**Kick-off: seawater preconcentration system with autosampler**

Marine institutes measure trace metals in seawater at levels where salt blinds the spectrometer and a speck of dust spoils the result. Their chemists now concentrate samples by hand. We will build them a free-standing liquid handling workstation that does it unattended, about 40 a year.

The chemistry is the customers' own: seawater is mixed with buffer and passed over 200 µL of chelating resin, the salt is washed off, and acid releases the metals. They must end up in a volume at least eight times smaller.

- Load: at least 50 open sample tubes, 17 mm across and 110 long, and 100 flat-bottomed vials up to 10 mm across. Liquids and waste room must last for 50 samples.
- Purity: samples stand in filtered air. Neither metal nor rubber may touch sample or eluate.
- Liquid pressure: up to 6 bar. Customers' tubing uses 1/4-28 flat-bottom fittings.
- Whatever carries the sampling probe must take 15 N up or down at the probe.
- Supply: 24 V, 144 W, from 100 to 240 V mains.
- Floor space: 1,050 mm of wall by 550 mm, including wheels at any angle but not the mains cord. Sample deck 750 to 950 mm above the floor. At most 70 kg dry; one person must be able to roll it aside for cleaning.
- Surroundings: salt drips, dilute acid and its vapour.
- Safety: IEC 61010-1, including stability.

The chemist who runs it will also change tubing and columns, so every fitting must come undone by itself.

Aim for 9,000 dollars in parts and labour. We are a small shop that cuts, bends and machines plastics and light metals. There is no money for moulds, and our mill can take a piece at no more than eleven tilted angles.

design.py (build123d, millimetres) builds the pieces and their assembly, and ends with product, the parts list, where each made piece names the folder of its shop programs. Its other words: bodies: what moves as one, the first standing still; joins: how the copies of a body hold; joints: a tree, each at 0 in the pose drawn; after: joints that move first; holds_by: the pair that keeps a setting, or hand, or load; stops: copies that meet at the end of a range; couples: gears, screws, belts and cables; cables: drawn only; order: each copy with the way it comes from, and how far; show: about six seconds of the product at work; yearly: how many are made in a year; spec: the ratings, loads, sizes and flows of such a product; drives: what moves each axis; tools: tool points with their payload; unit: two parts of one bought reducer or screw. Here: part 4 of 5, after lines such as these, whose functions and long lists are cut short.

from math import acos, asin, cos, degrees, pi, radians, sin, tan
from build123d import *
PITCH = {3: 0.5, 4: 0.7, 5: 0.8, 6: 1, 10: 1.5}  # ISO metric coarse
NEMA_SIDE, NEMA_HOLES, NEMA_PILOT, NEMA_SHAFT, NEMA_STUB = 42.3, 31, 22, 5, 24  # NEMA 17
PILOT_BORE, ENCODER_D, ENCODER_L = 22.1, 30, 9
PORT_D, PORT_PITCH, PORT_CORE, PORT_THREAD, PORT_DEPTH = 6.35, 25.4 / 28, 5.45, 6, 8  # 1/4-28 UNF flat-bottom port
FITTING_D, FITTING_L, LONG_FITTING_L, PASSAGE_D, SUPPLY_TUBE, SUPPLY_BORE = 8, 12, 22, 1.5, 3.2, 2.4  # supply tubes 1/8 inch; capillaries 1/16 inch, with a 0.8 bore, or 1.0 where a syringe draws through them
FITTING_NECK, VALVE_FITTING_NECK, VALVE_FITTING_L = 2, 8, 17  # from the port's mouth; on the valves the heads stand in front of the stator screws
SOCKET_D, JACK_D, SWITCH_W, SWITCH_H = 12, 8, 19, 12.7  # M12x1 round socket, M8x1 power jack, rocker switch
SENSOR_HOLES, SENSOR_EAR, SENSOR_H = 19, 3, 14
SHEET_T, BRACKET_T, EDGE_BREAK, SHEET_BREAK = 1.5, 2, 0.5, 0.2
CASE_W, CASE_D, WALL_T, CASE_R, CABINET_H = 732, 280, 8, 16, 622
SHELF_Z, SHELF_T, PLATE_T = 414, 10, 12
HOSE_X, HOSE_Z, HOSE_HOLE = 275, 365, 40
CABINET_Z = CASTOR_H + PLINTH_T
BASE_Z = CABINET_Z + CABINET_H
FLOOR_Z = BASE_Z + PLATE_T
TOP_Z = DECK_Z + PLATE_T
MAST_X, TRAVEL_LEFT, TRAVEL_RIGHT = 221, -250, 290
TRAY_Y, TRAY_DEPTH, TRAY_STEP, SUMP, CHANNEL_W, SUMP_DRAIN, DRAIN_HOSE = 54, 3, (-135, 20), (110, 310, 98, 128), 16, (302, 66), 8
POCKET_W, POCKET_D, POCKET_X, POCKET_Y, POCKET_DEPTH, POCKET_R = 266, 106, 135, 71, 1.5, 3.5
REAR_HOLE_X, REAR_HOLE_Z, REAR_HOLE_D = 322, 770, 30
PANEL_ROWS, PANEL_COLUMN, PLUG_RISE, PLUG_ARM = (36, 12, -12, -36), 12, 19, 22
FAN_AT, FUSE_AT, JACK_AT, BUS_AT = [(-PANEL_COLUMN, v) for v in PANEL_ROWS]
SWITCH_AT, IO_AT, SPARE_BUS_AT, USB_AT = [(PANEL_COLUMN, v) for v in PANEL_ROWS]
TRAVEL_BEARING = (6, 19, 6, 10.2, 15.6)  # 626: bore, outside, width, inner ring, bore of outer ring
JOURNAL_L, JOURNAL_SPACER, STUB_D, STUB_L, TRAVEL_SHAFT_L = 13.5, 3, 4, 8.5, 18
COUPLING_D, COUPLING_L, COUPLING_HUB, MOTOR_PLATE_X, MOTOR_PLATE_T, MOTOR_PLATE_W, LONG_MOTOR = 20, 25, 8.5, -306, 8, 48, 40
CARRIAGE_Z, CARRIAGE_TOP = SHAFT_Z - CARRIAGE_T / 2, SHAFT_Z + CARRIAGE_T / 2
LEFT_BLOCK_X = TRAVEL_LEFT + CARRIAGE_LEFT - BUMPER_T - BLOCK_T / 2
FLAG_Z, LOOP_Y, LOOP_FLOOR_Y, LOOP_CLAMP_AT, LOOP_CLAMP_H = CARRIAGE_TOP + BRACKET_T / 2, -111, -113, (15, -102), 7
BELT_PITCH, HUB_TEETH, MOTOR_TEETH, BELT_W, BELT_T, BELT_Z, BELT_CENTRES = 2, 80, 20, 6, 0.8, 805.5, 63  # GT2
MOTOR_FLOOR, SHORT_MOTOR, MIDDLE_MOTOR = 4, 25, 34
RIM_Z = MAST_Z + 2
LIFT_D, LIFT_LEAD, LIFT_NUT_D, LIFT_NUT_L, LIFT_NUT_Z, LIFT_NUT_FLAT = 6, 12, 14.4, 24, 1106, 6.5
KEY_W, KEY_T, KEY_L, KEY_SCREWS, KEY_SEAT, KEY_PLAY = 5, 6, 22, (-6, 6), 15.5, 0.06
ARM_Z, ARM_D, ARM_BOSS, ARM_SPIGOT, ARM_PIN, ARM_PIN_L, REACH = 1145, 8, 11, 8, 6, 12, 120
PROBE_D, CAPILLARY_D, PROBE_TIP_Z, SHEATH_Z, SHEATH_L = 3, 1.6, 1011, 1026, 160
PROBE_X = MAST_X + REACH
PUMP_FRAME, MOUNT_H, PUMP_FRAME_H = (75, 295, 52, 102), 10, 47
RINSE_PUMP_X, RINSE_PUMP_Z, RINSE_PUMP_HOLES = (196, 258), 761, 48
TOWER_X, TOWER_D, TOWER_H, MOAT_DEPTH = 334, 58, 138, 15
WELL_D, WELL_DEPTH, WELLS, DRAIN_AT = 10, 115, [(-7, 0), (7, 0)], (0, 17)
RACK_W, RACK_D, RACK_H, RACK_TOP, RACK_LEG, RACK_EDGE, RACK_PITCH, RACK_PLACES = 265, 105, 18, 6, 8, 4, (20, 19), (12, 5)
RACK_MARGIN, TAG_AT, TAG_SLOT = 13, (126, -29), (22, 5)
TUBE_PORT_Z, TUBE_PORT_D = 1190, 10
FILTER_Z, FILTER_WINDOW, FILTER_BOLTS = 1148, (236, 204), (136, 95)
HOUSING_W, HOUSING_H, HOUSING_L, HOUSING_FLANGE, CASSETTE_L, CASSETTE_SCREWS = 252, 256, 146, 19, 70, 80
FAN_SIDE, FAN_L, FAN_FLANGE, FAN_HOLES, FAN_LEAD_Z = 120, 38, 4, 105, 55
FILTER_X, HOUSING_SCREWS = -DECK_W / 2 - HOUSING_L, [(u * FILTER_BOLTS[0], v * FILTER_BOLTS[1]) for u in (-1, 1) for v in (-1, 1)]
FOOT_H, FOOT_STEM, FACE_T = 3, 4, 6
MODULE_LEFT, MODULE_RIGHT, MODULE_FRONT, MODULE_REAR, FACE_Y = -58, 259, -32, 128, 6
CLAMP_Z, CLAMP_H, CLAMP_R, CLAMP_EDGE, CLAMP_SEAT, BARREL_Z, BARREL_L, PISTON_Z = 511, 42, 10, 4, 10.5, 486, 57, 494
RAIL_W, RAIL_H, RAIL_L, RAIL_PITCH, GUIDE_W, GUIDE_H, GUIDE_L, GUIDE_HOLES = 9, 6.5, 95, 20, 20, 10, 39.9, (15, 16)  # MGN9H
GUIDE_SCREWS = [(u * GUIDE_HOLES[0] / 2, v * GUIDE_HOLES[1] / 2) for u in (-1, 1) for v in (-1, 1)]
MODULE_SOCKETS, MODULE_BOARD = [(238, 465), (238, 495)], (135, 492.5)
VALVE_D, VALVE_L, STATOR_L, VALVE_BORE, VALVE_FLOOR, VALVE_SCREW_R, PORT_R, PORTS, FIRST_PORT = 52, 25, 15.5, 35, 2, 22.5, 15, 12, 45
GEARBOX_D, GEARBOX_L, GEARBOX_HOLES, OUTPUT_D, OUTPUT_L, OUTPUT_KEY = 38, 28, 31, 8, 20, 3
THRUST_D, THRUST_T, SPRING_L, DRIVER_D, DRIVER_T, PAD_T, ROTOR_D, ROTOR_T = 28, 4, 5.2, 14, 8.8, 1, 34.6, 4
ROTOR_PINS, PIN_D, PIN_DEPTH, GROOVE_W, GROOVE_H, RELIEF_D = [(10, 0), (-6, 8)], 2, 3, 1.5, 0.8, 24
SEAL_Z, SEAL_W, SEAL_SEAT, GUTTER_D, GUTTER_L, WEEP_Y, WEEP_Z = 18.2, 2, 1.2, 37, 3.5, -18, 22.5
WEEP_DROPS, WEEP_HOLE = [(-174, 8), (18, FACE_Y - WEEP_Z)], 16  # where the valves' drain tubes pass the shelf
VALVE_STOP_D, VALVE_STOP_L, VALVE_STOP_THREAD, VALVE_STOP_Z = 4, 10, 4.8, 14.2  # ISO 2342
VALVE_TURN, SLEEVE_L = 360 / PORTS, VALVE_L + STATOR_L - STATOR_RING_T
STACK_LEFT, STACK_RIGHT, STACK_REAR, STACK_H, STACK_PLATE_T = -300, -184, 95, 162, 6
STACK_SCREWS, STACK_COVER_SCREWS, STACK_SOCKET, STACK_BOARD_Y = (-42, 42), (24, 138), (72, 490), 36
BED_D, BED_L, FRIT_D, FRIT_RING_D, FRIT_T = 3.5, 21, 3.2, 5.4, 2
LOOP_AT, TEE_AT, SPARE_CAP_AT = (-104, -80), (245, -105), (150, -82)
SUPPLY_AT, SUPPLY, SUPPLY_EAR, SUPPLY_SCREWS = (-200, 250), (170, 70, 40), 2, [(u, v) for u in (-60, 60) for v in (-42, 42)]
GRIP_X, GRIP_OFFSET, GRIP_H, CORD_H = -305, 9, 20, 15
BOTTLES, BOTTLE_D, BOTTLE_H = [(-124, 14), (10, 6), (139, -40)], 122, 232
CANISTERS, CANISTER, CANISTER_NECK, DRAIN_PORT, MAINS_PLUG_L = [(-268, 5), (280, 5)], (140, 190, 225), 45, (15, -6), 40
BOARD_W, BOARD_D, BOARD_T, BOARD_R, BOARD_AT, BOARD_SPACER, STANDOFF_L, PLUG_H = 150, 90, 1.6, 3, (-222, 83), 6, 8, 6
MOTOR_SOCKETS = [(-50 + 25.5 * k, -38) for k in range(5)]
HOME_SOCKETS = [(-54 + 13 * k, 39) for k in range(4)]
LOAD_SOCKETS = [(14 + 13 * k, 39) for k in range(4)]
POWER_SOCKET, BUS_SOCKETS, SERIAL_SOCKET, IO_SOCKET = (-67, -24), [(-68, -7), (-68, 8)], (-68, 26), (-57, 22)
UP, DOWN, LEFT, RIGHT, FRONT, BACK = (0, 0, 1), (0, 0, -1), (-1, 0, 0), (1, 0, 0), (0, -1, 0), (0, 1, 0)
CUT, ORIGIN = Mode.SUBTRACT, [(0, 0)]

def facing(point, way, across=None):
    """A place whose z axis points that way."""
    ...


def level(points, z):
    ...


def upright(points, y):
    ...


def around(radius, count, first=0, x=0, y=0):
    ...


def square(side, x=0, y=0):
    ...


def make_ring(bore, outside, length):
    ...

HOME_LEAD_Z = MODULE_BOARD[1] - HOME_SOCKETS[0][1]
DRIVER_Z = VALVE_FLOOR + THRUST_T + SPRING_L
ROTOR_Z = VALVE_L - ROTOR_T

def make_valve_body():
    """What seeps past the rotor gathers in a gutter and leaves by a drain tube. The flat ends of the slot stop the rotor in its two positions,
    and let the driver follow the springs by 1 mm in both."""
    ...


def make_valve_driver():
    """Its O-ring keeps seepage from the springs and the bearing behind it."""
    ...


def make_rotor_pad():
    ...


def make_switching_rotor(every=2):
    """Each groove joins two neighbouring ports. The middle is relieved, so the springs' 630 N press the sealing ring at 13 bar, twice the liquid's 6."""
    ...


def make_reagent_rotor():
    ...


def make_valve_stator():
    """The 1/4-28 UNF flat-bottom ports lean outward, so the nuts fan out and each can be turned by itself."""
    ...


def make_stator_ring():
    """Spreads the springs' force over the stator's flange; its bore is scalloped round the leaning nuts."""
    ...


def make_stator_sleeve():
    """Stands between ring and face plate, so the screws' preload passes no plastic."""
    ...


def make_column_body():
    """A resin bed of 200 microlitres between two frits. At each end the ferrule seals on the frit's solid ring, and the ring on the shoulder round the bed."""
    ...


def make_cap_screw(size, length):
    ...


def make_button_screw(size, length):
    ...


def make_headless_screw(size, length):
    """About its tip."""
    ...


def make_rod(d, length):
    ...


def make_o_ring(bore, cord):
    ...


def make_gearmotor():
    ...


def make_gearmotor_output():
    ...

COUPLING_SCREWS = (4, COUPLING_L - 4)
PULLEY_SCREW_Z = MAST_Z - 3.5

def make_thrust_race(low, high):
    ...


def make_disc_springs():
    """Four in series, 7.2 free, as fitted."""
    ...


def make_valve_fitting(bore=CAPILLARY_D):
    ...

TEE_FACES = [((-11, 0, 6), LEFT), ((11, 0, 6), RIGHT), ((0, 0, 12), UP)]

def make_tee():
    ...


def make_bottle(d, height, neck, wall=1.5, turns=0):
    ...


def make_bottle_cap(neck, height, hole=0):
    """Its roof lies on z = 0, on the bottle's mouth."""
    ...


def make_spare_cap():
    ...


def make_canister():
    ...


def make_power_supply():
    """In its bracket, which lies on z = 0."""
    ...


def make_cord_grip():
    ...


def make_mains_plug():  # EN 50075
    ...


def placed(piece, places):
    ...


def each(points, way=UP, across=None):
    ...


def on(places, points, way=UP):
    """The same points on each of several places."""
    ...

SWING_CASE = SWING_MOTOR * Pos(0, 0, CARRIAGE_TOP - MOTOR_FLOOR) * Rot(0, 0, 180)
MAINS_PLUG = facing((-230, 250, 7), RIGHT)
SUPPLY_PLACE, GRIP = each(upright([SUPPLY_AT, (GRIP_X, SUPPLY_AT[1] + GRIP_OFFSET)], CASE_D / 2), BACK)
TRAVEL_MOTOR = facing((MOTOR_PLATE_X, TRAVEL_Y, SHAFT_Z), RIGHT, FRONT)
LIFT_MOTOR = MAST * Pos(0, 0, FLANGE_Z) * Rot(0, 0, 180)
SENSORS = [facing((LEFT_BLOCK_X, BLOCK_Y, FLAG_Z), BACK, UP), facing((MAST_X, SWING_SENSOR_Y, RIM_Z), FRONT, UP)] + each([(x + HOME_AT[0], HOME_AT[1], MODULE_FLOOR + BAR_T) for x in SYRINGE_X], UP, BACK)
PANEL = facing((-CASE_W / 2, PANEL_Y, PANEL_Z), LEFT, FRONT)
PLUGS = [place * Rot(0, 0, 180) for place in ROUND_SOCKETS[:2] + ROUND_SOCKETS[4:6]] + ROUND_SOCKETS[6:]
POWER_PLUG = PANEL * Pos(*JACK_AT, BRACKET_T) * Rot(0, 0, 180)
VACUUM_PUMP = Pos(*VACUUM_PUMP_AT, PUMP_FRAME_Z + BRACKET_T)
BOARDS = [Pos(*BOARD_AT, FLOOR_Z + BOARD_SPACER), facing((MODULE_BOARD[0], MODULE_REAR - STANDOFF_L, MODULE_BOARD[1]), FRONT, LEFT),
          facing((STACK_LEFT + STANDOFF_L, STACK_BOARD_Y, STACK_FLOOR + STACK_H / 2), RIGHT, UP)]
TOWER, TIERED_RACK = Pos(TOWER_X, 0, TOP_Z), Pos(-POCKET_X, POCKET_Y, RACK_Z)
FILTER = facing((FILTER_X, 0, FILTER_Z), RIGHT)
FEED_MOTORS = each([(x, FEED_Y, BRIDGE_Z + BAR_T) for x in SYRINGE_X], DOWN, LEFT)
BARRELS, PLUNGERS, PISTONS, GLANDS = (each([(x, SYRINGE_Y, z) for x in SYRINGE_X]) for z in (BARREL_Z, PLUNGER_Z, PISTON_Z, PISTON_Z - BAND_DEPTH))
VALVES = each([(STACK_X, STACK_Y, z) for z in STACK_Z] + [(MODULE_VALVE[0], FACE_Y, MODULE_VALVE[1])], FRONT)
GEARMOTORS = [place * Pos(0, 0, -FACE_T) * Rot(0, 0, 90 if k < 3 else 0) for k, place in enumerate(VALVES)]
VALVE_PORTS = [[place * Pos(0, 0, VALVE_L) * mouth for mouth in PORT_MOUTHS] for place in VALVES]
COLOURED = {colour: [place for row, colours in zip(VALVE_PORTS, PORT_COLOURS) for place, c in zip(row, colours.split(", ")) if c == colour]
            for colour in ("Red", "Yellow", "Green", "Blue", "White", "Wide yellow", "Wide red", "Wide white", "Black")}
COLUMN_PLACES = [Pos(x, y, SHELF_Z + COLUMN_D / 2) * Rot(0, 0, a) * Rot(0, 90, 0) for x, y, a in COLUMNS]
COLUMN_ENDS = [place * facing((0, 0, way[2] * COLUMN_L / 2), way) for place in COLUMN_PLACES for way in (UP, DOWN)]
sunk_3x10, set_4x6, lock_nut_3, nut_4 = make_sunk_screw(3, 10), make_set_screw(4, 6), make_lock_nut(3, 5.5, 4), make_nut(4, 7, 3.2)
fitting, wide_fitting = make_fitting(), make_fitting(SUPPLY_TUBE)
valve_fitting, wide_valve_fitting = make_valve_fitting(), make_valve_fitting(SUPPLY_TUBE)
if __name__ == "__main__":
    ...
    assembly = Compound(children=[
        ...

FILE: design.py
        *placed(make_gearmotor(), GEARMOTORS),  # Valve motor
        *placed(make_gearmotor_output(), on(VALVES, [(0, 0, -FACE_T)])),  # Valve shaft
        *placed(sunk_3x10, on(VALVES, level(around(GEARBOX_HOLES / 2, 4, 45), 0))),  # Gearbox screw
        *placed(make_valve_body(), VALVES),  # Valve body
        *placed(make_thrust_race(0, 3), on(VALVES, [(0, 0, VALVE_FLOOR)])),  # Thrust bearing
        *placed(make_thrust_race(3, THRUST_T), on(VALVES, [(0, 0, VALVE_FLOOR + 3)])),  # Thrust washer
        *placed(make_disc_springs(), on(VALVES, [(0, 0, VALVE_FLOOR + THRUST_T)])),  # Disc springs
        *placed(make_valve_driver(), VALVES),  # Valve driver
        *placed(make_rod(PIN_D, 6), on(VALVES, level(ROTOR_PINS, DRIVER_Z + DRIVER_T - PIN_DEPTH))),  # Rotor pin
        *placed(make_headless_screw(VALVE_STOP_D, VALVE_STOP_L), on(VALVES, [(ROTOR_D / 2 - VALVE_STOP_THREAD, 0, VALVE_STOP_Z)], RIGHT)),  # Valve stop pin

        *placed(make_rotor_pad(), on(VALVES, [(0, 0, ROTOR_Z - PAD_T)])),  # Rotor pad
        *placed(make_switching_rotor(), on(VALVES[:3], [(0, 0, ROTOR_Z)])),  # Switching rotor
        VALVES[3] * Pos(0, 0, ROTOR_Z) * make_reagent_rotor(),  # Reagent rotor-1
        *placed(make_o_ring(32, 1.5), on(VALVES, [(0, 0, SEAL_Z)])),  # Valve seal
        *placed(make_valve_stator(), on(VALVES, [(0, 0, VALVE_L)])),  # Valve stator
        *placed(make_stator_sleeve(), on(VALVES, level(around(VALVE_SCREW_R, 3, 90), 0))),  # Stator sleeve
        *placed(make_stator_ring(), on(VALVES, [(0, 0, SLEEVE_L)])),  # Stator ring
        *placed(make_cap_screw(3, 45), on(VALVES, level(around(VALVE_SCREW_R, 3, 90), VALVE_L + STATOR_L))),  # Stator screw
        *placed(valve_fitting, COLOURED["Red"]),  # Red fitting
        *placed(valve_fitting, COLOURED["Yellow"]),  # Yellow fitting
        *placed(valve_fitting, COLOURED["Green"]),  # Green fitting
        *placed(valve_fitting, COLOURED["Blue"]),  # Blue fitting
        *placed(valve_fitting, COLOURED["White"]),  # White fitting
        *placed(wide_valve_fitting, COLOURED["Wide yellow"]),  # Wide yellow fitting
        *placed(wide_valve_fitting, COLOURED["Wide red"]),  # Wide red fitting
        *placed(wide_valve_fitting, COLOURED["Wide white"]),  # Wide white fitting
        *placed(make_valve_fitting(0), COLOURED["Black"]),  # Port plug
        # Wet parts and supply
        *placed(make_column_body(), COLUMN_PLACES),  # Column body
        *placed(make_rod(BED_D, BED_L), on(COLUMN_PLACES, [(0, 0, -BED_L / 2)])),  # Resin bed
        *placed(make_rod(FRIT_D, FRIT_T), on(COLUMN_ENDS, [(0, 0, -PORT_DEPTH - FRIT_T)])),  # Frit
        *placed(make_ring(FRIT_D, FRIT_RING_D, FRIT_T), on(COLUMN_ENDS, [(0, 0, -PORT_DEPTH - FRIT_T)])),  # Frit ring
        *placed(fitting, COLUMN_ENDS),  # Column fitting
        Pos(*TEE_AT, SHELF_Z) * make_tee(),  # Mixing tee-1
        Pos(*LOOP_AT, SHELF_Z) * make_bottle(58, 112, 44, 1, turns=3),  # Loop bottle-1
        Pos(*LOOP_AT, SHELF_Z + 1) * make_ring(24, 38, 88),  # Sample loop-1
        Pos(*SPARE_CAP_AT, SHELF_Z) * make_spare_cap(),  # Canister cap-1
        *placed(make_bottle(BOTTLE_D, BOTTLE_H - 2, 100), each(level(BOTTLES, CABINET_Z))),  # Reagent bottle
        *placed(make_bottle_cap(100, 24, 8), each(level(BOTTLES, CABINET_Z + BOTTLE_H - 2))),  # Reagent cap
        *placed(make_canister(), each(level(CANISTERS, CABINET_Z))),  # Canister
        SUPPLY_PLACE * make_power_supply(),  # Power supply-1
        *placed(make_button_screw(4, 10), on([SUPPLY_PLACE], level(SUPPLY_SCREWS, SUPPLY_EAR))),  # Supply screw
        GRIP * make_cord_grip(),  # Cord grip-1
        GRIP * Pos(0, 0, GRIP_H) * make_cap_screw(4, 30),  # Grip screw-1
        MAINS_PLUG * make_mains_plug(),  # Mains plug-1
    ])


# ---- The product
def made(folder, material, finish, **more):
    return {"folder": folder, "material": material, "finish": finish, **more}


def bought(name, material, finish, grams, *threads, **more):
    return {"bought": name, "material": material, "finish": finish, "grams": grams, **({"threads": [t for group in threads for t in group]} if threads else {}), **more}


def standard(name, finish="stainless steel"):
    return {"bought": name, "finish": finish}


def thread(d, pitch, points, way, depth, male=False):
    """Threads that start in a face which looks that way."""
    return [{"male": male, "d": d, "pitch": pitch, "from": list(p), "to": [a - depth * b for a, b in zip(p, way)]} for p in points]


def copies(name, first, last=None):
    """Copies 1 to first, or first to last."""
    return [f"{name}-{k}" for k in (range(first, last + 1) if last else range(1, first + 1))]


def put(names, way=None, travel=60, **more):
    return {"put": [names] if isinstance(names, str) else names, **({"from": way, "travel": travel} if way else {}), **more}


def group(name, *steps):
    return {"group": name, "steps": list(steps)}


def joined(kind, names, to):
    """Each of names to one copy, or to its partner in a list."""
    return [[a, b, kind] for a, b in zip(names, [to] * len(names) if isinstance(to, str) else to)]


def hinge(name, base, at, axis, **more):
    return {"name": name, "type": "hinge", "on": base, "moves": name, "at": list(at), "axis": list(axis), **more}


def probe_over(x, y):
    swing = asin(y / REACH)
    return {"travel": round(x - REACH * cos(swing) - MAST_X, 2), "swing": round(degrees(swing), 2)}


def all_four(joint, value):
    return {f"{joint} {k}": value for k in FOUR}


SAMPLE_AT = (TIERED_RACK.position.X + RACK_PITCH[0] / 2, POCKET_Y + RACK_PITCH[1])
VIAL_AT = (POCKET_X - RACK_MARGIN / 2 - 1.5 * RACK_PITCH[0], -POCKET_Y - RACK_PITCH[1])
WHITE, CREAM, BLACK, MILKY, YELLOW, CRIMSON = "#e9eaea plastic", "#e6e2cf plastic", "#141414 plastic", "#b5b6ab plastic", "#d6c528 plastic", "#a81c20 plastic"
ALU, SHEET, POM, BLACK_METAL, STEEL = "aluminium 6061-T6", "aluminium 5052-H32", "acetal (POM)", "#141414 paint", "stainless steel"
MOTOR_THREADS = thread(3, PITCH[3], level(square(NEMA_HOLES), 0), UP, 5.5)
FITTING_THREAD = thread(PORT_D, PORT_PITCH, level(ORIGIN, 0), UP, PORT_THREAD - 1.5, male=True)
SOCKET_THREAD = thread(SOCKET_D, 1, level(ORIGIN, 0), UP, 10, male=True)
AXIS_MOTOR = "NEMA 17 stepper motor 24 V 1.2 A 0.4 N m with encoder"
LIFT_DRIVE = "NEMA 17 stepper motor 24 V 0.8 A 0.13 N m with encoder, PTFE-coated lead screw Tr6x12 and nut"
FEED_DRIVE = "NEMA 17 stepper motor 24 V 1.2 A 0.4 N m with encoder, lead screw Tr8x2 and anti-backlash nut"
GUIDE, FRIT = "miniature linear ball guide MGN9H, rail 95 long", "porous PE frit 3.2 x 2 in a solid PCTFE ring 5.4"
VALVE_DRIVE = "NEMA 17 stepper motor 24 V 1 A 0.26 N m with planetary gearbox 14:1 and indexed encoder"
TRAVEL_SET, CASTOR, HINGE = "PTFE-coated lead screw Tr10x20 with machined ends and acetal nut", "twin-wheel swivel castor 60 mm, M10 stem", "plastic friction hinge 45 x 46, 1.5 N m"
THRUST, FAN, NUT_AND_FERRULE = "needle thrust bearing AXK 1528 with washers", "high-pressure axial fan 120 x 38 with brushless motor, 24 V 14 W, 4000 rpm, 150 Pa", "flangeless nut 1/4-28 with ferrule for {} inch tube"
FOUR = range(1, 5)
BARREL_COPIES, PLUNGER_COPIES, PISTON_COPIES, RING_COPIES, SADDLE_COPIES, CLAMP_COPIES, TOP_COPIES = (
    [f"Large {n}-1"] + copies(f"Small {n}", 3) for n in ("barrel", "plunger", "piston", "piston ring", "saddle", "clamp", "syringe fitting"))
ROTOR_COPIES, CASTOR_COPIES = copies("Switching rotor", 3) + ["Reagent rotor-1"], copies("Braked castor body", 2) + copies("Castor body", 2)
FITTING_COPIES = [c for colour, places in COLOURED.items() for c in copies("Port plug" if colour == "Black" else f"{colour} fitting", len(places))]
FITTING_WAYS = [place.z_axis.direction for places in COLOURED.values() for place in places]


def valve_steps(k):
    """Builds a valve on its face plate; the stop pin is screwed in from the side, where it can be taken out again."""
    three = lambda name: copies(name, 3 * k - 2, 3 * k)
    return [
        put([f"Valve motor-{k}", f"Valve shaft-{k}"], BACK, 110), put(copies("Gearbox screw", 4 * k - 3, 4 * k), FRONT),
        put(f"Valve body-{k}", FRONT), put([f"Thrust bearing-{k}", f"Thrust washer-{k}"], FRONT), put(f"Disc springs-{k}", FRONT),
        group(f"driver {k}", put(f"Valve driver-{k}"), put(f"Valve seal-{k}", FRONT), put(copies("Rotor pin", 2 * k - 1, 2 * k), FRONT)),
        put(f"@driver {k}", FRONT), put(f"Rotor pad-{k}", FRONT), put(ROTOR_COPIES[k - 1], FRONT),
        put(three("Stator sleeve"), FRONT), put(f"Valve stator-{k}", FRONT), put(f"Stator ring-{k}", FRONT), put(three("Stator screw"), FRONT, 80),
        put(f"Valve stop pin-{k}", RIGHT),
    ]


def lead(d, *corners, finish="black rubber"):
    """A cable in straight runs and bends. A name among the corners is the body that carries those after it."""
    bodies, points = carried(corners)
    ways = [(b - a).normalized() for a, b in zip(points, points[1:])]
    through = [[bodies[0], points[0], ways[0]]]
    for body, corner, into, out in zip(bodies[1:], points[1:], ways, ways[1:]):
        half, r = radians(into.get_angle(out)) / 2, BEND * d
        if half < 0.3:
            through += [[body, corner - 0.3 * r * into, into], [body, corner + 0.3 * r * out, out]]
        else:
            middle = corner + (out - into).normalized() * r * (1 / cos(half) - 1)
            through += [[body, corner - r * tan(half) * into, into], [body, middle, (into + out).normalized()], [body, corner + r * tan(half) * out, out]]
    return drawn(d, finish, through + [[bodies[-1], points[-1], ways[-1]]])


def hose(d, start, *spots, finish="#dfe0dc plastic"):
    """A tube that leaves one place along its z axis, hangs through the spots and enters the last place against its z axis."""
    *spots, end = spots
    bodies, points = carried([start.position, *spots, end.position])
    chords = [(b - a).normalized() for a, b in zip(points, points[1:])]
    ways = [start.z_axis.direction, *[(a + b).normalized() for a, b in zip(chords, chords[1:])], -end.z_axis.direction]
    return drawn(d, finish, zip(bodies, points, ways))


def carried(items):
    body, found = "frame", []
    for item in items:
        if isinstance(item, str):
            body = item
        else:
            found.append((body, Vector(item)))
    return zip(*found)


def drawn(d, finish, through):
    return {"d": d, "finish": finish, "through": [[body, [round(v, 2) for v in point], [round(v, 3) for v in way]] for body, point, way in through]}


def plug(board, spot, out=0):
    """The mouth of a socket on a board, or a point that far in front of it."""
    return (BOARDS[board] * Pos(*spot, BOARD_T + PLUG_H + out)).position


def motor_plug(place, length, out=0):
    return (place * Pos(0, NEMA_SIDE / 2 + 4 + out, 4 - length)).position


def panel_back(spot, behind, u=0, v=0):
    return (PANEL * Pos(spot[0] + u, spot[1] + v, BRACKET_T - behind)).position


def tail(place, out=0):
    """Where the cable leaves an angled plug, or that far beyond."""
    return (place * Pos(PLUG_ARM + out, 0, PLUG_RISE)).position


def port(valve, number):
    return VALVE_PORTS[valve - 1][number] * Pos(0, 0, VALVE_FITTING_L)


def trailing(k, socket):
    """From the board across the floor, round the rolling loop and over the cable anchor, in lane k."""
    x, y, low, high, bend = -316 - 5 * k, LOOP_Y + 3 - 4.4 * k, FLOOR_Z + 2.5, CARRIAGE_TOP + 6.5, MAST_X + 80
    start, clamped = plug(0, socket, 18 + 5 * k), y + LOOP_FLOOR_Y - LOOP_Y
    return [plug(0, socket), start, (x, start.Y, start.Z), (x, start.Y, low), (x, clamped, low), (20, clamped, low),
            "travel", (bend - 23, y, low), (bend, y, low + 23), (bend, y, high - 23), (bend - 23, y, high), (MAST_X + 15 - 4.4 * k, y, high)]


def along_rear(socket, y):
    """Along the floor behind the pumps, and over the board to one of its rear sockets."""
    over = plug(0, socket, 14 + y - 108)
    return [(-120, y, FLOOR_Z + 1.5), (-140, y, over.Z), (over.X + 22, y, over.Z), over, plug(0, socket)]


def dipping(x, y, z):
    """Down through the closure of a vessel, to its floor."""
    return [(x, y, z + 16), (x, y, z), (x, y, z - 16), facing((x, y, CABINET_Z + 6), UP)]


def to_canister(side, k, *corners):
    """Behind the cabinet, through its hose hole and into the canister on that side."""
    x, y, z = CANISTERS[side > 0][0] - 6 + 4 * k, CANISTERS[0][1] + CANISTER_NECK, HOSE_Z - 6 + 4 * k
    return lead(SUPPLY_TUBE, *corners, (x, 160 + 4 * k, z + 90), (x, 160 + 4 * k, z), (x, y, z), (x, y, CABINET_Z + 6 if side < 0 else CANISTER_TOP - 10), finish=TUBING)


def weep(valve, drop, mouth):
    """Downhill all the way: from a valve's gutter through the shelf, and under it into the waste canister."""
    start, fall = (VALVES[valve - 1] * Pos(9, WEEP_Y, WEEP_Z)).position, SHELF_Z - SHELF_T - 14
    way = [start + (26, 0, 0), (*drop, start.Z - 4)] if valve < 4 else [(*drop, start.Z)]
    return lead(SUPPLY_TUBE, start, *way, (*drop, fall), (*mouth, fall - 18), (*mouth, CANISTER_TOP - 10), finish=TUBING)


BEND, TUBING, RED = 3.6, "#dfe0dc plastic", "red rubber"
OUTLET_Y, OUTLET_Z, BOTTLE_TOP, CANISTER_TOP = PUMP_FRAME[3] + 12, RINSE_PUMP_Z + 28, CABINET_Z + BOTTLE_H, CABINET_Z + CANISTER[2] + 22
SYRINGE_TOPS = [place * Pos(0, 0, BARREL_L + FITTING_L) for place in BARRELS]
COLUMN_PORTS = [place * Pos(0, 0, FITTING_L) for place in COLUMN_ENDS]
TEE_PORTS = [Pos(*TEE_AT, SHELF_Z) * facing(point, way) * Pos(0, 0, FITTING_L) for point, way in TEE_FACES]
CORD_Y, CORD_Z, WELL_NUT_Z, MARKER = CASE_D / 2 + CORD_H, SUPPLY_AT[1], TOP_Z - LONG_FITTING_L, [(-3, 122, 1207), (-3, 116, 1217)]
DRAIN_END = (CANISTERS[1][0] + DRAIN_PORT[0], CANISTERS[1][1] + CANISTER_NECK + DRAIN_PORT[1])
FAN_LEAD = (FILTER * Pos(CASSETTE_SCREWS, 0, FAN_LEAD_Z)).position
LIFT_PLUG, SWING_LOOP_Y = (LIFT_MOTOR * Pos(0, ENCODER_D / 2, -SHORT_MOTOR - ENCODER_L / 2)).position, -98  # the loop that lets the lift motor swing

# Rails: 100-240 V mains to the double-insulated supply. Its 24 V, 6 A pass jack, fuse (T 5 A) and main switch, which cuts every drive, to board 1,
#   and go on through a time-lag fuse (T 2.5 A, melting at 15 A2s; the 1000 uF behind it charge with 0.8) with the RS-485 bus (3 A and 4 A plugs) to boards 2 and 3.
#   Each board makes its own 5 V, 1 A for controller, encoders and sensors.
# Drivers: five TMC5240 a board (2.1 A rms, 0.23 ohm a bridge). Each makes its own ramps and steps and counts its motor's encoder; the controller sets each one's target, running
#   current and resting current (a third) over SPI, and compares the two counts every millisecond. At 1.2 A rms a driver gives 1.2 W to the board's ground plane, at rest 0.3 W.
# Board 1, autosampler: drivers 1 to 3 run the lift (0.8 A), swing and travel motors (1.2 A) and read their encoders, by 9-core cables;
#   home inputs 1 and 2: swing and travel sensors; MOSFET outputs 1 to 4 (1.2 A, each behind a fuse F 1 A): two rinse pumps (0.2 A), vacuum pump (0.4 A) and fan (0.6 A); USB and four I/O lines.
# Board 2, syringe module: drivers 1 to 4 run the syringe motors and driver 5 the reagent valve (1 A), all with encoders; home inputs 1 to 4: the plunger sensors.
#   The large syringe runs at 1.2 A and the small ones at 0.35 A: each stalls, and reports it, at about 10 bar, under the 13 bar that press the seals of valves and pistons.
# Board 3, valve stack: drivers 1, 3 and 5 run the outlet, column and sample valves (1 A) with their encoders. No axis has a brake.
# Homing: the lift rises at 0.25 A (11 N) to its stop, and counts as up only if the encoder's index then lies where it was taught; the travel goes left to its sensor;
#   the swing turns to its notch. Each valve turns to its stop at 0, and proves its 30 degrees against the other.
# Liquid: at 0 degrees a valve joins ports 0-1, 2-3 and so on, at 30 degrees 1-2, 3-4 and so on; the reagent valve has only the grooves of its syringes' ports 1, 4, 7 and 10.
#   Reagent valve: at 0 the syringes fill with water, buffer, eluent and diluent; at 30 they deliver (11.9, 3, 3 and 3 mL a stroke).
#   Water comes through the 1/8 inch tube, at full speed; the small syringes fill at half speed. Neither asks more than 0.3 bar of suction.
#   Sample valve: at 0 the vacuum pump, which also passes liquid, draws the sample through probe and loop; at 30 the water pushes it to the tee, where cleaned buffer joins it.
#   Column valve: at 30 the mixture runs through the column to waste; at 0 the eluent runs through it backward to the outlet valve.
#   Outlet valve: at 30 the eluate goes back through the sample valve to the probe; at 0 the diluent flushes that line, and eluate goes to the spectrometer's tube,
#   which is parked on the cabinet's front. The left canister holds water, the right one waste; waste tubes end above the liquid.
# Cycle: the first stroke of water clears loop, tubes and bed (11.6 mL), while 2 mL of diluent flush the probe line (0.9 mL) into the rinse well;
#   a second stroke, with buffer, washes the salt off the column. Still in the well, 1 mL of eluent moves the eluate into the probe line; 1 mL of diluent then pushes it into the vial.
CABLES = [
    # Supply and bus
    lead(5, (MAINS_PLUG * Pos(0, 0, -MAINS_PLUG_L)).position, (-340, 250, 7), (-340, 215, 110), (-340, CORD_Y, CORD_Z), (SUPPLY_AT[0] - SUPPLY[0] / 2, CORD_Y, CORD_Z)),
    lead(4, (SUPPLY_AT[0] + SUPPLY[0] / 2, CORD_Y, CORD_Z), (-75, CORD_Y, CORD_Z), (-75, 200, 320), (-75, 200, 660), (-387, 200, 660), tail(POWER_PLUG, 82), tail(POWER_PLUG)),
    lead(2, panel_back(JACK_AT, 13, v=2), panel_back(JACK_AT, 40, v=2), panel_back(FUSE_AT, 40, v=-2), panel_back(FUSE_AT, 24, v=-2), finish=RED),
    lead(2, panel_back(FUSE_AT, 24, v=2), panel_back(FUSE_AT, 40, v=2), panel_back(SWITCH_AT, 40, u=-2), panel_back(SWITCH_AT, 17, u=-2), finish=RED),
    lead(2, panel_back(SWITCH_AT, 17, u=2), panel_back(SWITCH_AT, 52, u=2), panel_back(SWITCH_AT, 52, u=2, v=-67), plug(0, POWER_SOCKET, 17) + (0, -2, 0), plug(0, POWER_SOCKET) + (0, -2, 0), finish=RED),
    lead(2, panel_back(JACK_AT, 13, v=-2), panel_back(JACK_AT, 50, v=-2), plug(0, POWER_SOCKET, 26) + (0, 2, 0), plug(0, POWER_SOCKET) + (0, 2, 0)),
    *[lead(3, panel_back(spot, behind), panel_back(spot, 42), plug(0, socket, rise), plug(0, socket)) for spot, behind, socket, rise in (
        (USB_AT, 22, SERIAL_SOCKET, 16), (FAN_AT, 16, LOAD_SOCKETS[3], 95), (IO_AT, 16, IO_SOCKET, 60), (BUS_AT, 16, BUS_SOCKETS[1], 21), (SPARE_BUS_AT, 16, BUS_SOCKETS[0], 36))],
    lead(4, tail(PLUGS[0]), tail(PLUGS[0], 22), (-450, 140, 870), (FAN_LEAD.X, FAN_LEAD.Y, 950), (FAN_LEAD.X, FAN_LEAD.Y, 1065), (FILTER_X + 20, 85, 1105), (FILTER_X + 20, 85, FILTER_Z), (FILTER_X + 20, FAN_SIDE / 2, FILTER_Z)),
    lead(5, tail(PLUGS[1]), tail(PLUGS[1], 50), (-387, 168, 530), (100, 168, 495), tail(PLUGS[3], 50), tail(PLUGS[3])),
    lead(5, tail(PLUGS[2]), tail(PLUGS[2], 290), (-74, 118, STACK_SOCKET[1]), tail(PLUGS[4], 24), tail(PLUGS[4])),
    # Autosampler
    lead(4, *trailing(0, MOTOR_SOCKETS[0]), (MAST_X + 29, -58, 806.5), (MAST_X + 29, -58, 743), (MAST_X + 29, SWING_LOOP_Y, 743), (MAST_X, SWING_LOOP_Y, 743), "swing", LIFT_PLUG),
    lead(4, *trailing(1, MOTOR_SOCKETS[1]), (MAST_X + 10.6, -53, 807), (MAST_X - BELT_CENTRES, -53, 807), motor_plug(SWING_CASE, LONG_MOTOR, 27.85), motor_plug(SWING_CASE, LONG_MOTOR)),
    lead(2.5, *trailing(2, HOME_SOCKETS[0]), (MAST_X + 6.2, -44, 806.5), (MAST_X - 36, -44, 801.6), (MAST_X - 36, 39, 801.6), (MAST_X - 22, 39, RIM_Z), (MAST_X - 3, 39, RIM_Z)),
    lead(4, plug(0, MOTOR_SOCKETS[2]), plug(0, MOTOR_SOCKETS[2], 27.4), (-334, 45, 766), (-334, 45, 727.5), motor_plug(TRAVEL_MOTOR, LONG_MOTOR, 35.35), motor_plug(TRAVEL_MOTOR, LONG_MOTOR)),
    lead(2.5, (SENSORS[0] * Pos(-6.2, 0, 10)).position, (LEFT_BLOCK_X, 62, 736), (-338, 115, 736), (-312, 115, 752.6), (-285, 115, 752.6), plug(0, HOME_SOCKETS[1], 14), plug(0, HOME_SOCKETS[1])),
    *[lead(2.5, (x, 60, RINSE_PUMP_Z), (x, 48, RINSE_PUMP_Z), (x, 48, FLOOR_Z + 1.5), (x, y, FLOOR_Z + 1.5), *along_rear(socket, y)) for x, y, socket in zip(RINSE_PUMP_X, (111, 114), LOAD_SOCKETS)],
    lead(2.5, (VACUUM_PUMP * Pos(-28, 0, 17)).position, (62, 74, 754), (62, 74, FLOOR_Z + 1.5), (62, 117, FLOOR_Z + 1.5), *along_rear(LOAD_SOCKETS[2], 117)),
    # Syringe module and valve stack
    *[lead(4, motor_plug(motor, LONG_MOTOR), motor_plug(motor, LONG_MOTOR, 12), plug(1, socket, 22), plug(1, socket)) for motor, socket in zip(FEED_MOTORS[::-1], MOTOR_SOCKETS)],
    lead(4, motor_plug(GEARMOTORS[3], GEARBOX_L + MIDDLE_MOTOR), motor_plug(GEARMOTORS[3], GEARBOX_L + MIDDLE_MOTOR, 15), (30, 96, 541), plug(1, MOTOR_SOCKETS[4], 16), plug(1, MOTOR_SOCKETS[4])),
    *[lead(2, (x, y, z), (x, y, HOME_LEAD_Z), (x, 94, HOME_LEAD_Z), plug(1, socket, 7.5), plug(1, socket))
      for (x, y, z), socket in zip([(sensor * Pos(4, 0, SENSOR_H)).position for sensor in SENSORS[:1:-1]], HOME_SOCKETS)],
    *[lead(3, *upright([spot], MODULE_REAR - 16), *upright([spot], 94), plug(1, socket, 18), plug(1, socket)) for spot, socket in zip(MODULE_SOCKETS[::-1], BUS_SOCKETS)],
    *[lead(4, motor_plug(motor, GEARBOX_L + MIDDLE_MOTOR), motor_plug(motor, GEARBOX_L + MIDDLE_MOTOR, 13), plug(2, socket, 15), plug(2, socket)) for motor, socket in zip(GEARMOTORS[2::-1], MOTOR_SOCKETS[::2])],
    lead(3, (STACK_RIGHT - 16, *STACK_SOCKET), (-235, *STACK_SOCKET), plug(2, BUS_SOCKETS[0], 22), plug(2, BUS_SOCKETS[0])),
    # Rinse water, drain and vacuum
    *[lead(SUPPLY_TUBE, (x + 8, OUTLET_Y, OUTLET_Z), (x + 8, OUTLET_Y, z), (TOWER_X + u, OUTLET_Y - 14, z), (TOWER_X + u, v, z), (TOWER_X + u, v, WELL_NUT_Z), finish=TUBING) for x, (u, v), z in zip(RINSE_PUMP_X, WELLS, (826, 821))],
    *[to_canister(-1, k, (x - 8, OUTLET_Y, OUTLET_Z), (x - 8, OUTLET_Y, 812 - 5 * k), (295, 100, 812 - 5 * k), (REAR_HOLE_X - 6 + 4 * k, 100, REAR_HOLE_Z + 6), (REAR_HOLE_X - 6 + 4 * k, 195 + 4 * k, REAR_HOLE_Z + 6)) for k, x in enumerate(RINSE_PUMP_X)],
    to_canister(1, 0, (TOWER_X, DRAIN_AT[1], WELL_NUT_Z), (TOWER_X, DRAIN_AT[1], 824), (TOWER_X, 75, 820), (REAR_HOLE_X + 7, 105, REAR_HOLE_Z), (REAR_HOLE_X + 7, 165, REAR_HOLE_Z), (370, 160, 640)),
    to_canister(1, 3, (VACUUM_PUMP * Pos(20, 6, 42)).position, (VACUUM_PUMP * Pos(20, 6, 58)).position, (300, 84, 795), (REAR_HOLE_X, 100, REAR_HOLE_Z - 6), (REAR_HOLE_X, 170, REAR_HOLE_Z - 6)),
    lead(DRAIN_HOSE, (*SUMP_DRAIN, BASE_Z - 10), (*SUMP_DRAIN, 660), (335, 20, 560), (335, 20, 392), *level([DRAIN_END], 366), *level([DRAIN_END], CANISTER_TOP - 10)),
    lead(CAPILLARY_D, port(1, 4).position, (port(1, 4) * Pos(0, 0, 14)).position, (-215, -90, 610), (-60, 110, 615), (-60, 155, 615), (REAR_HOLE_X - 7, 155, REAR_HOLE_Z - 3), (REAR_HOLE_X - 7, 95, REAR_HOLE_Z - 3),
         (295, 88, 800), (VACUUM_PUMP * Pos(8, 6, 63)).position, (VACUUM_PUMP * Pos(8, 6, 42)).position, finish=TUBING),
    # Sample line: one unbroken capillary from the sample valve's nut up the back of the hood, in a free arc to the probe, and through its sheath to the tip; it wears a marker sleeve
    hose(CAPILLARY_D, port(1, 0), (-184, -98, 569), (-159, -70, 559), (-124, -40, 569), (-85, 100, 600), (-60, 158, 650), (-5, 168, 900), (6, 170, 1140), (0, 162, TUBE_PORT_Z - 2), (0, 152, TUBE_PORT_Z), (0, 141, TUBE_PORT_Z),
         (-1, 131, TUBE_PORT_Z + 3), *MARKER, (18, 105, 1236), (55, 100, 1243), "travel", (159, 85, 1221), (249, 65, 1177), "lift", (305, 30, 1210), (323, 9, 1243), (333, 3, 1253), (340, 0, 1242),
         *[(PROBE_X, 0, SHEATH_Z + SHEATH_L + z) for z in (25, 5, -5)], facing((PROBE_X, 0, PROBE_TIP_Z), UP)),
    lead(3.5, *MARKER),
    # Syringes and reagents
    hose(SUPPLY_TUBE, SYRINGE_TOPS[0], (36, -32, 590), (36, -62, 560), (26, -76, 518), (-6, -76, 514), port(4, 1)),
    *[hose(CAPILLARY_D, top, (top.position.X - 25, -35, 600), (30 - 8 * k, -75, 600), (-12 - 8 * k, -80, 535 - 12 * k), port(4, 4 + 3 * k)) for k, top in enumerate(SYRINGE_TOPS[1:])],
    hose(SUPPLY_TUBE, port(4, 0), (8, -71, 524), (37, -80, 533), (95, -100, 555), (157, -110, 540), (201, -125, 501), (219, -140, 440), (201, -150, 396), (160, -150, 382), (96, -140, 381), (20, -75, 384), (-130, -25, 382), (-250, 38, 378),
         *dipping(CANISTERS[0][0] + 5, CANISTERS[0][1] + CANISTER_NECK - 4, CANISTER_TOP)),
    hose(CAPILLARY_D, port(4, 3), (15, -80, 505), (62, -140, 418), (124, -118, 318), (133, -120, 258), (80, -120, 200), (36, -115, 248), (40, -105, 320), (-60, -60, 375), (-116, 6, 368), *dipping(*BOTTLES[0], BOTTLE_TOP)),
    hose(CAPILLARY_D, port(4, 6), (-10, -85, 488), (48, -140, 420), (10, -134, 335), (-70, -118, 335), (-55, -50, 372), (0, -2, 370), *dipping(*BOTTLES[1], BOTTLE_TOP)),
    hose(CAPILLARY_D, port(4, 9), (10, -85, 462), (38, -140, 414), (27, -135, 358), (-26, -120, 310), (-39, -115, 266), (-9, -105, 187), (34, -100, 143), (70, -112, 140), (75, -120, 194), (62, -126, 340), (120, -62, 378), *dipping(*BOTTLES[2], BOTTLE_TOP)),
    # Carrier, sample loop with its own two ends, buffer and columns
    hose(CAPILLARY_D, port(4, 2), (-47, -95, 490), (-109, -118, 494), (-180, -120, 515), (-220, -104, 538), port(1, 6)),
    hose(CAPILLARY_D, port(1, 1), (-195, -102, 578), (-140, -90, 585), (-118, -80, 540), facing((LOOP_AT[0] - 15, LOOP_AT[1], SHELF_Z + 89), UP)),
    hose(CAPILLARY_D, port(1, 5), (-205, -112, 565), (-125, -100, 590), (-90, -80, 545), facing((LOOP_AT[0] + 15, LOOP_AT[1], SHELF_Z + 89), UP)),
    hose(SUPPLY_TUBE, port(1, 2), (-208, -118, 560), (-140, -120, 489), (-87, -137, 435), (-32, -155, 404), (26, -165, 389), (91, -162, 380), (148, -152, 398), (180, -134, 420), (203, -110, 421), TEE_PORTS[0]),  # thick-walled, with a 1.6 bore: 1.1 mL
    hose(CAPILLARY_D, port(4, 5), (-10, -72, 470), (80, -52, 455), (160, -48, 448), COLUMN_PORTS[2]),
    hose(CAPILLARY_D, COLUMN_PORTS[3], (285, -91, 420), TEE_PORTS[1]),

    hose(CAPILLARY_D, TEE_PORTS[2], (215, -112, 462), (120, -125, 424), (-40, -126, 424), (-150, -122, 470), (-192, -104, 506), port(2, 0)),
    hose(CAPILLARY_D, port(2, 11), (-180, -108, 490), (-162, -118, 440), COLUMN_PORTS[1]),
    hose(CAPILLARY_D, COLUMN_PORTS[0], (-135, -8, 445), (-165, -60, 490), (-205, -108, 516), port(2, 3)),
    hose(CAPILLARY_D, port(4, 8), (-55, -90, 470), (-110, -122, 470), (-195, -112, 515), port(2, 2)),
    # Eluate, diluent and waste
    hose(CAPILLARY_D, port(2, 10), (-198, -104, 478), port(3, 1)),
    hose(CAPILLARY_D, port(3, 2), (-205, -122, 505), port(1, 11)),
    hose(CAPILLARY_D, port(3, 0), (-185, -112, 448), (-160, -140, 400), (-160, -125, 280), (-215, -135, 212), (-255, -150, 206), (-320, -160, 230), (-356, -150, 300), facing((-352, -141, 335), DOWN)),
    hose(CAPILLARY_D, port(4, 11), (-40, -100, 455), (-120, -126, 435), (-170, -128, 448), (-212, -116, 468), port(3, 3)),
    hose(CAPILLARY_D, port(3, 4), (-217, -112, 447), port(3, 10)),
    hose(CAPILLARY_D, port(3, 5), (-240, -114, 462), (-222, -114, 505), port(2, 1)),
    hose(CAPILLARY_D, port(3, 6), (-232, -106, 465), port(2, 5)),
    hose(SUPPLY_TUBE, port(3, 7), (-214, -122, 430), (-205, -146, 390), (-190, -140, 317), (-155, -115, 228), (-125, -95, 165), (-150, -78, 150), (-186, -75, 215), (-190, -40, 345), (-160, 30, 386), (-90, 54, 390), (180, 56, 390), (262, 56, 382),
         (280, 56, CANISTER_TOP + 14), facing((280, 56, CANISTER_TOP - 10), UP)),
    *[hose(CAPILLARY_D, start, (-195 + 4 * k, -120, 432), (-175 + 4 * k, -140, 405), (-120, -110 + 3 * k, 397), (200, -20 + 3 * k, 397), (272 + 4 * k, 38, 378), (280 + 3 * k, 46, CANISTER_TOP + 14), facing((280 + 3 * k, 46, CANISTER_TOP - 10), UP))
      for k, start in enumerate((port(2, 4), port(3, 9), port(3, 11)))],
    # The valves' drain tubes
    *[weep(k, drop, mouth) for k, drop, mouth in zip(FOUR, around(4, 3, 90, *WEEP_DROPS[0]) + WEEP_DROPS[1:], ((276, 54.5), (284, 54.5), (280, 51), (276, 45.5)))],
]

product = {
    "name": "Seawater preconcentration system with autosampler",
    "yearly": 40,
    "pieces": {
        "Cabinet shell": made("cabinet_shell", "PP", BLACK),
        "Cabinet back": made("cabinet_back", "PP", BLACK),
        "Shelf": made("shelf", "PP", WHITE),
        "Cabinet top": made("cabinet_top", "PP", WHITE),
        "Plinth": made("plinth", "PP", WHITE),
        "Castor bar": made("castor_bar", "mild steel S235", "zinc steel"),
        "Base plate": made("base_plate", ALU, "#e9eaea paint"),
        "Body wall": made("body_wall", "PP", BLACK),
        "Rear wall": made("rear_wall", "PP", BLACK),
        "Deck": made("deck", "PP", WHITE),
        "Deck pillar": made("deck_pillar", ALU, "aluminium"),
        "Connector plate": made("connector_plate", SHEET, BLACK_METAL),
        "Drip shield": made("drip_shield", SHEET, "aluminium"),
        "Motion board": made("motion_board", "FR4", "green plastic"),
        "Pump frame": made("pump_frame", SHEET, "aluminium"),
        "Shaft block": made("shaft_block", ALU, "aluminium"),
        "Thrust block": made("thrust_block", ALU, "aluminium"),
        "Thrust cover": made("thrust_cover", SHEET, "aluminium"),
        "Tail block": made("tail_block", ALU, "aluminium"),
        "Motor plate": made("motor_plate", ALU, "aluminium"),
        "Carriage": made("carriage", ALU, "aluminium"),
        "Sensor bracket": made("sensor_bracket", SHEET, "aluminium"),
        "Cable anchor": made("cable_anchor", SHEET, "aluminium"),
        "Cable guide": made("cable_guide", SHEET, "aluminium"),
        "Outer spacer": made("outer_spacer", ALU, "aluminium"),
        "Inner spacer": made("inner_spacer", ALU, "aluminium"),
        "Bearing retainer": made("bearing_retainer", SHEET, "aluminium"),
        "Belt guard": made("belt_guard", "PP", BLACK),
        "Hub": made("hub", ALU, "aluminium"),
        "Mast": made("mast", "PET", BLACK),
        "Mast collar": made("mast_collar", POM, BLACK),
        "Mast cap": made("mast_cap", POM, BLACK),
        "Drive key": made("drive_key", POM, BLACK),
        "Slider": made("slider", POM, BLACK),
        "Arm bracket": made("arm_bracket", "PPS-GF40", BLACK),
        "Arm": made("arm", "PPS-GF40", BLACK),
        "Probe holder": made("probe_holder", "PPS-GF40", BLACK),
        "Probe collar": made("probe_collar", "PPS-GF40", BLACK),
        "Probe sheath": made("probe_sheath", "phenolic laminate", BLACK),
        "Rinse tower": made("rinse_tower", "PP", WHITE),
        "Low rack": made("low_rack", "PP", CREAM),
        "Rack floor": made("rack_floor", "PP", WHITE),
        "Rack tier": made("rack_tier", "PP", WHITE),
        "Rack post": made("rack_post", "PP", WHITE),
        "Vessel block": made("vessel_block", "PP", WHITE),
        "Left side": made("left_side", "acrylic", "clear"),
        "Right side": made("right_side", "acrylic", "clear"),
        "Hood back": made("hood_back", "acrylic", "clear"),
        "Hood roof": made("hood_roof", "acrylic", "clear"),
        "Hood door": made("hood_door", "acrylic", "clear"),
        "Filter housing": made("filter_housing", SHEET, "white paint"),
        "Module base": made("module_base", "PP", CREAM),
        "Module face": made("module_face", ALU, BLACK_METAL),
        "Module lid": made("module_lid", "PP", CREAM),
        "Module cover": made("module_cover", SHEET, BLACK_METAL),
        "Motor bridge": made("motor_bridge", ALU, "aluminium"),
        "Foot bar": made("foot_bar", ALU, "aluminium"),
        "Rail plate": made("rail_plate", ALU, "aluminium"),
        "Plunger arm": made("plunger_arm", ALU, BLACK_METAL),
        "Large plunger": made("large_plunger", "PTFE", CREAM),
        "Small plunger": made("small_plunger", "PTFE", "#b9c0c0 plastic"),
        "Large piston": made("large_piston", "PTFE", WHITE, set=True),
        "Small piston": made("small_piston", "PTFE", WHITE, set=True),
        "Large barrel": made("large_barrel", "PTFE", MILKY),
        "Small barrel": made("small_barrel", "PTFE", MILKY),
        "Large saddle": made("large_saddle", "PP", CREAM),
        "Small saddle": made("small_saddle", "PP", CREAM),
        "Large clamp": made("large_clamp", "PP", CREAM),
        "Small clamp": made("small_clamp", "PP", CREAM),
        "Stack face": made("stack_face", ALU, BLACK_METAL),
        "Stack cover": made("stack_cover", SHEET, BLACK_METAL),
        "Stack plate": made("stack_plate", "PP", CREAM),
        "Valve body": made("valve_body", "PP", CREAM),
        "Valve driver": made("valve_driver", "stainless steel 316", STEEL),
        "Rotor pad": made("rotor_pad", "rubber FKM", "black rubber"),
        "Switching rotor": made("switching_rotor", "PTFE", WHITE),
        "Reagent rotor": made("reagent_rotor", "PTFE", WHITE),
        "Valve stator": made("valve_stator", "PTFE", BLACK),  # PCTFE
        "Stator ring": made("stator_ring", SHEET, BLACK_METAL),
        "Stator sleeve": made("stator_sleeve", "stainless steel 304", STEEL),
        "Column body": made("column_body", "PTFE", CREAM),  # PCTFE
        "Plinth screw": standard("ISO10642 M4x30"),
        "Cart washer": bought("large washer ISO 7093 6.4 x 18 x 1.6", "stainless steel 304", STEEL, 2.8),
        "Cart bolt": standard("ISO4762 M6x20"),
        "Grip screw": standard("ISO4762 M4x30"),
        "Supply screw": standard("ISO7380 M4x10"),
        "Shield screw": standard("ISO7380 M3x6"),
        "Journal nut": standard("ISO4035 M6"),
        "Deck insert": standard("INSERT M5x7", "brass"),
        "Base screw": standard("ISO10642 M4x20"),
        "Rear wall screw": standard("ISO7380 M4x16"),
        "Panel screw": standard("ISO7380 M3x8"),
        "Socket nut": standard("ISO4035 M12x1"),
        "Jack nut": standard("ISO4035 M8x1"),
        "Power jack": standard("JACK 5.5x2.1", "chrome"),
        "Spacer screw": standard("ISO4762 M3x16"),
        "Board standoff": standard("STANDOFF M3x8"),
        "Board screw": standard("ISO4762 M3x6"),
        "Mount screw": standard("ISO10642 M4x16"),
        "Frame screw": standard("ISO7380 M4x6"),
        "Pump screw": standard("ISO4762 M3x10"),
        "Pump nut": standard("ISO10511 M3"),
        "Bumper": standard("FOOT 12x3", "black rubber"),
        "Shaft set screw": standard("ISO4026 M4x6"),
        "Coupling set screw": standard("ISO4026 M4x6"),
        "Pulley set screw": standard("ISO4026 M4x6"),
        "Travel bearing outer": standard("BEARING 626"),
        "Travel bearing inner": standard("BEARING 626"),
        "Hub bearing outer": standard("BEARING 6804"),
        "Hub bearing inner": standard("BEARING 6804"),
        "Syringe bearing outer": standard("BEARING 625"),
        "Syringe bearing inner": standard("BEARING 625"),
        "Nut screw": standard("ISO4762 M3x10"),
        "Motor screw": standard("ISO4762 M3x12"),
        "Bracket screw": standard("ISO7380 M3x6"),
        "Sensor screw": standard("ISO4762 M3x6"),
        "Swing sensor screw": standard("ISO4762 M3x10"),
        "Swing sensor nut": standard("ISO10511 M3"),
        "Loop clamp screw": standard("ISO4762 M3x12"),
        "Cable guide screw": standard("ISO7380 M3x6"),
        "Guard screw": standard("ISO4762 M3x35"),
        "Thrust cover screw": standard("ISO7380 M3x6"),
        "Retainer screw": standard("ISO7380 M3x6"),
        "Hub pin": bought("spring pin ISO 8752 3.5 x 14", "spring steel", "blackened steel", 0.7),  # spring pins are drawn solid, as driven in
        "Stop pin": bought("spring pin ISO 8752 4 x 20", "spring steel", "blackened steel", 1.2),
        "Rotor pin": bought("spring pin ISO 8752 2 x 6", "stainless spring steel 301", STEEL, 0.1),
        "Valve stop pin": bought("slotted headless screw with shank ISO 2342 M4x10", "stainless steel 316", STEEL, 0.9, thread(VALVE_STOP_D, PITCH[VALVE_STOP_D], level(ORIGIN, 0), DOWN, VALVE_STOP_THREAD, male=True)),
        "Flag pin": bought("spring pin ISO 8752 2 x 14", "stainless spring steel 301", STEEL, 0.2),
        "Swing motor screw": standard("ISO4762 M3x8"),
        "Lift motor screw": standard("ISO4762 M3x10"),
        "Cap screw": {**standard("ISO4026 M3x5", BLACK), "material": "PA6"},
        "Mast screw": standard("ISO4762 M3x10"),
        "Tower screw": standard("ISO4762 M4x20"),
        "Side screw": standard("ISO7380 M4x20"),
        "Vessel peg": {**standard("ISO4762 M4x10", WHITE), "material": "PA6"},
        "Hood screw": {**standard("ISO7380 M4x16", WHITE), "material": "PA6"},  # too soft to craze the acrylic
        "Hinge screw": {**standard("ISO10642 M4x16", "#8a8882 plastic"), "material": "PA6"},  # no bare metal lies open above the samples
        "Hinge nut": {**standard("ISO4032 M4", "#8a8882 plastic"), "material": "PA6"},
        "Fan screw": standard("ISO7380 M4x12"),
        "Fan nut": standard("ISO10511 M4"),
        "Cassette screw": standard("ISO7380 M4x10"),
        "Housing screw": {**standard("ISO7380 M4x14", WHITE), "material": "PA6"},
        "Housing nut": {**standard("ISO4032 M4", WHITE), "material": "PA6"},
        "Module base screw": standard("ISO10642 M3x10"),
        "Lid screw": standard("ISO10642 M3x16"),
        "Cover screw": standard("ISO7380 M3x6", "blackened steel"),
        "Bar screw": standard("ISO10642 M3x12", "blackened steel"),
        "Rail screw": standard("ISO4762 M3x8"),
        "Guide screw": standard("ISO7380 M3x10"),
        "Plunger screw": standard("ISO7380 M4x16"),
        "Clamp screw": standard("ISO4762 M3x30"),
        "Stack screw": standard("ISO7380 M3x12"),
        "Gearbox screw": standard("ISO10642 M3x10"),
        "Stator screw": standard("ISO4762 M3x45"),
        "Valve seal": {**standard("ORING 32x1.5", "black rubber"), "material": "rubber FKM"},  # it turns with the driver: its groove, and the thrust bearing behind it, are packed with PFPE grease
        "Large piston ring": {**standard("ORING 15.5x2", "black rubber"), "material": "rubber FKM"},
        "Small piston ring": {**standard("ORING 5.5x2", "black rubber"), "material": "rubber FKM"},
        "Castor stem": bought(CASTOR, "steel", "zinc steel", 30, thread(10, PITCH[10], level(ORIGIN, 0), DOWN, 10, male=True)),
        "Castor body": bought(CASTOR, "PA6", BLACK, 70),
        "Braked castor body": bought(CASTOR, "PA6", BLACK, 75),
        "Castor wheels": bought(CASTOR, "PA6", BLACK, 95),
        "Main switch": bought("snap-in rocker switch 19 x 13, 10 A", "PA6", BLACK, 5),
        "Fuse holder": bought("panel fuse holder M12 with fuse 5 x 20, T 5 A", "PA6", BLACK, 8, SOCKET_THREAD),
        "USB socket": bought("panel USB socket M12 with serial bridge", "PA6", BLACK, 10, SOCKET_THREAD),
        "Round socket": bought("keyed panel socket M12, 5 poles, 4 A", "brass", "chrome", 14, SOCKET_THREAD, thread(SOCKET_D, 1, level(ORIGIN, 10), UP, 8, male=True)),
        "Round plug": bought("keyed angled plug M12, 5 poles, 4 A", "PA6", BLACK, 16, thread(SOCKET_D, 1, level(ORIGIN, 2), DOWN, 8.5)),
        "Blanking cap": bought("screw cap for an M12 socket", "PA6", BLACK, 1, thread(SOCKET_D, 1, level(ORIGIN, 2), DOWN, 8.5)),
        "Power plug": bought("angled barrel plug 5.5 x 2.1 on the supply's lead", "PVC", BLACK, 6),
        "Board spacer": bought("nylon spacer 3.2 x 6 x 6", "PA6", WHITE, 0.2),
        "Rubber foot": bought("push-in rubber foot 12 x 3, barbed stem for a 4 mm hole", "rubber EPDM", "black rubber", 0.4),
        "Rubber mount": bought("rubber mount 12 x 10, M4 both ends", "rubber NR", "black rubber", 4, thread(4, PITCH[4], level(ORIGIN, 0), DOWN, MOUNT_H)),
        "Rinse pump": bought("peristaltic pump 24 V 5 W, 40 mL/min", "PA6", WHITE, 110),
        "Vacuum pump": bought("diaphragm vacuum pump 24 V 10 W, PTFE head", "PPS-GF40", "grey plastic", 190),
        "Guide shaft": bought("ground stainless shaft 12 h6 x 690", "stainless steel 420", STEEL, 605),
        "Guide rail": bought(GUIDE, "stainless steel 420", STEEL, 36),
        "Guide block": bought(GUIDE, "stainless steel 420", STEEL, 26, thread(3, PITCH[3], upright(GUIDE_SCREWS, -GUIDE_H), FRONT, 3)),
        "Guide bush": bought("polymer plain bush 12 x 14 x 20", POM, "#d8c878 plastic", 1.2),
        "Tail bush": bought("polymer plain bush 6 x 8 x 10", POM, "#d8c878 plastic", 0.3),
        "Journal spacer": bought("steel spacer 6.2 x 9 x 3", "stainless steel 303", STEEL, 0.8),
        "Drain nipple": bought("hose nipple M10 for a 6 mm hose, with thread tape", "PP", WHITE, 2, thread(10, PITCH[10], level(ORIGIN, 0), UP, 8, male=True)),
        "Probe jacket": bought("PFA heat-shrink tube, wall 0.25, as shrunk", "PFA", "clear", 0.8),
        "Travel screw": bought(TRAVEL_SET, "stainless steel 303", "blackened steel", 310, thread(6, PITCH[6], level(ORIGIN, -JOURNAL_L), DOWN, JOURNAL_L - TRAVEL_BEARING[2] - 1, male=True)),
        "Travel nut": bought(TRAVEL_SET, POM, BLACK, 6),
        "Travel motor": bought(AXIS_MOTOR, "steel", BLACK_METAL, 245, MOTOR_THREADS),
        "Travel rotor": bought(AXIS_MOTOR, "steel", STEEL, 65),
        "Swing motor": bought(AXIS_MOTOR, "steel", BLACK_METAL, 245, MOTOR_THREADS),
        "Swing rotor": bought(AXIS_MOTOR, "steel", STEEL, 65),
        "Coupling": bought("Oldham coupling 20 x 25 with set screws, bores 5 and 4", "stainless steel 303", STEEL, 40, thread(4, PITCH[4], [(0, COUPLING_D / 2, z) for z in COUPLING_SCREWS], BACK, 7)),
        "Home sensor": bought("slotted optical sensor 5 V with lead", "PC", BLACK, 2),
        "Hub pulley": bought("GT2 pulley, 80 teeth, bore 20", ALU, "aluminium", 52, thread(4, PITCH[4], [(0, -16, PULLEY_SCREW_Z - CARRIAGE_TOP)], FRONT, 6)),
        "Motor pulley": bought("GT2 pulley, 20 teeth, bore 5", ALU, "aluminium", 6, thread(4, PITCH[4], [(0, -8, PULLEY_SCREW_Z - CARRIAGE_TOP)], FRONT, 5.5)),
        "Swing belt": bought("GT2 toothed belt 232 x 6", "rubber CR", "black rubber", 2),
        "Lift motor": bought(LIFT_DRIVE, "steel", BLACK_METAL, 140, MOTOR_THREADS),
        "Lift screw": bought(LIFT_DRIVE, "stainless steel 303", "blackened steel", 105),
        "Lift nut": bought(LIFT_DRIVE, POM, BLACK, 4, thread(3, PITCH[3], [(-LIFT_NUT_FLAT, 0, v) for v in KEY_SCREWS], LEFT, 3.4)),
        "Key screw": bought("PEEK socket screw M3x12", "PEEK", BLACK, 0.2, thread(3, PITCH[3], level(ORIGIN, 0), UP, 12, male=True)),
        "Bracket thumbscrew": bought("nylon thumbscrew M4x10, low head", "PA6", BLACK, 0.6, thread(4, PITCH[4], level(ORIGIN, 0), UP, 10, male=True)),
        "Arm thumbscrew": bought("nylon thumbscrew M4x10, high head", "PA6", BLACK, 0.8, thread(4, PITCH[4], level(ORIGIN, 0), UP, 10, male=True)),
        "Probe thumbscrew": bought("nylon thumbscrew M3x6", "PA6", BLACK, 0.3, thread(3, PITCH[3], level(ORIGIN, 0), UP, 6, male=True)),
        "Sample bottle": bought("wide-mouth PFA bottle 125 mL", "PFA", "#dddcd2 plastic", 28, prop=True),
        "Standard bottle": bought("wide-mouth PFA bottle 30 mL", "PFA", CREAM, 12, prop=True),
        "Roof leaf": bought(HINGE, "PA6-GF30", "#6e6c68 plastic", 9),
        "Door leaf": bought(HINGE, "PA6-GF30", "#6e6c68 plastic", 7),
        "Tube grommet": bought("snap-in bushing for a 10 mm hole", "PA6", WHITE, 0.6),
        "Lead grommet": bought("snap-in bushing for a 10 mm hole", "PA6", BLACK, 0.4),
        "Fan grommet": bought("snap-in bushing for an 8 mm hole", "PA6", BLACK, 0.3),
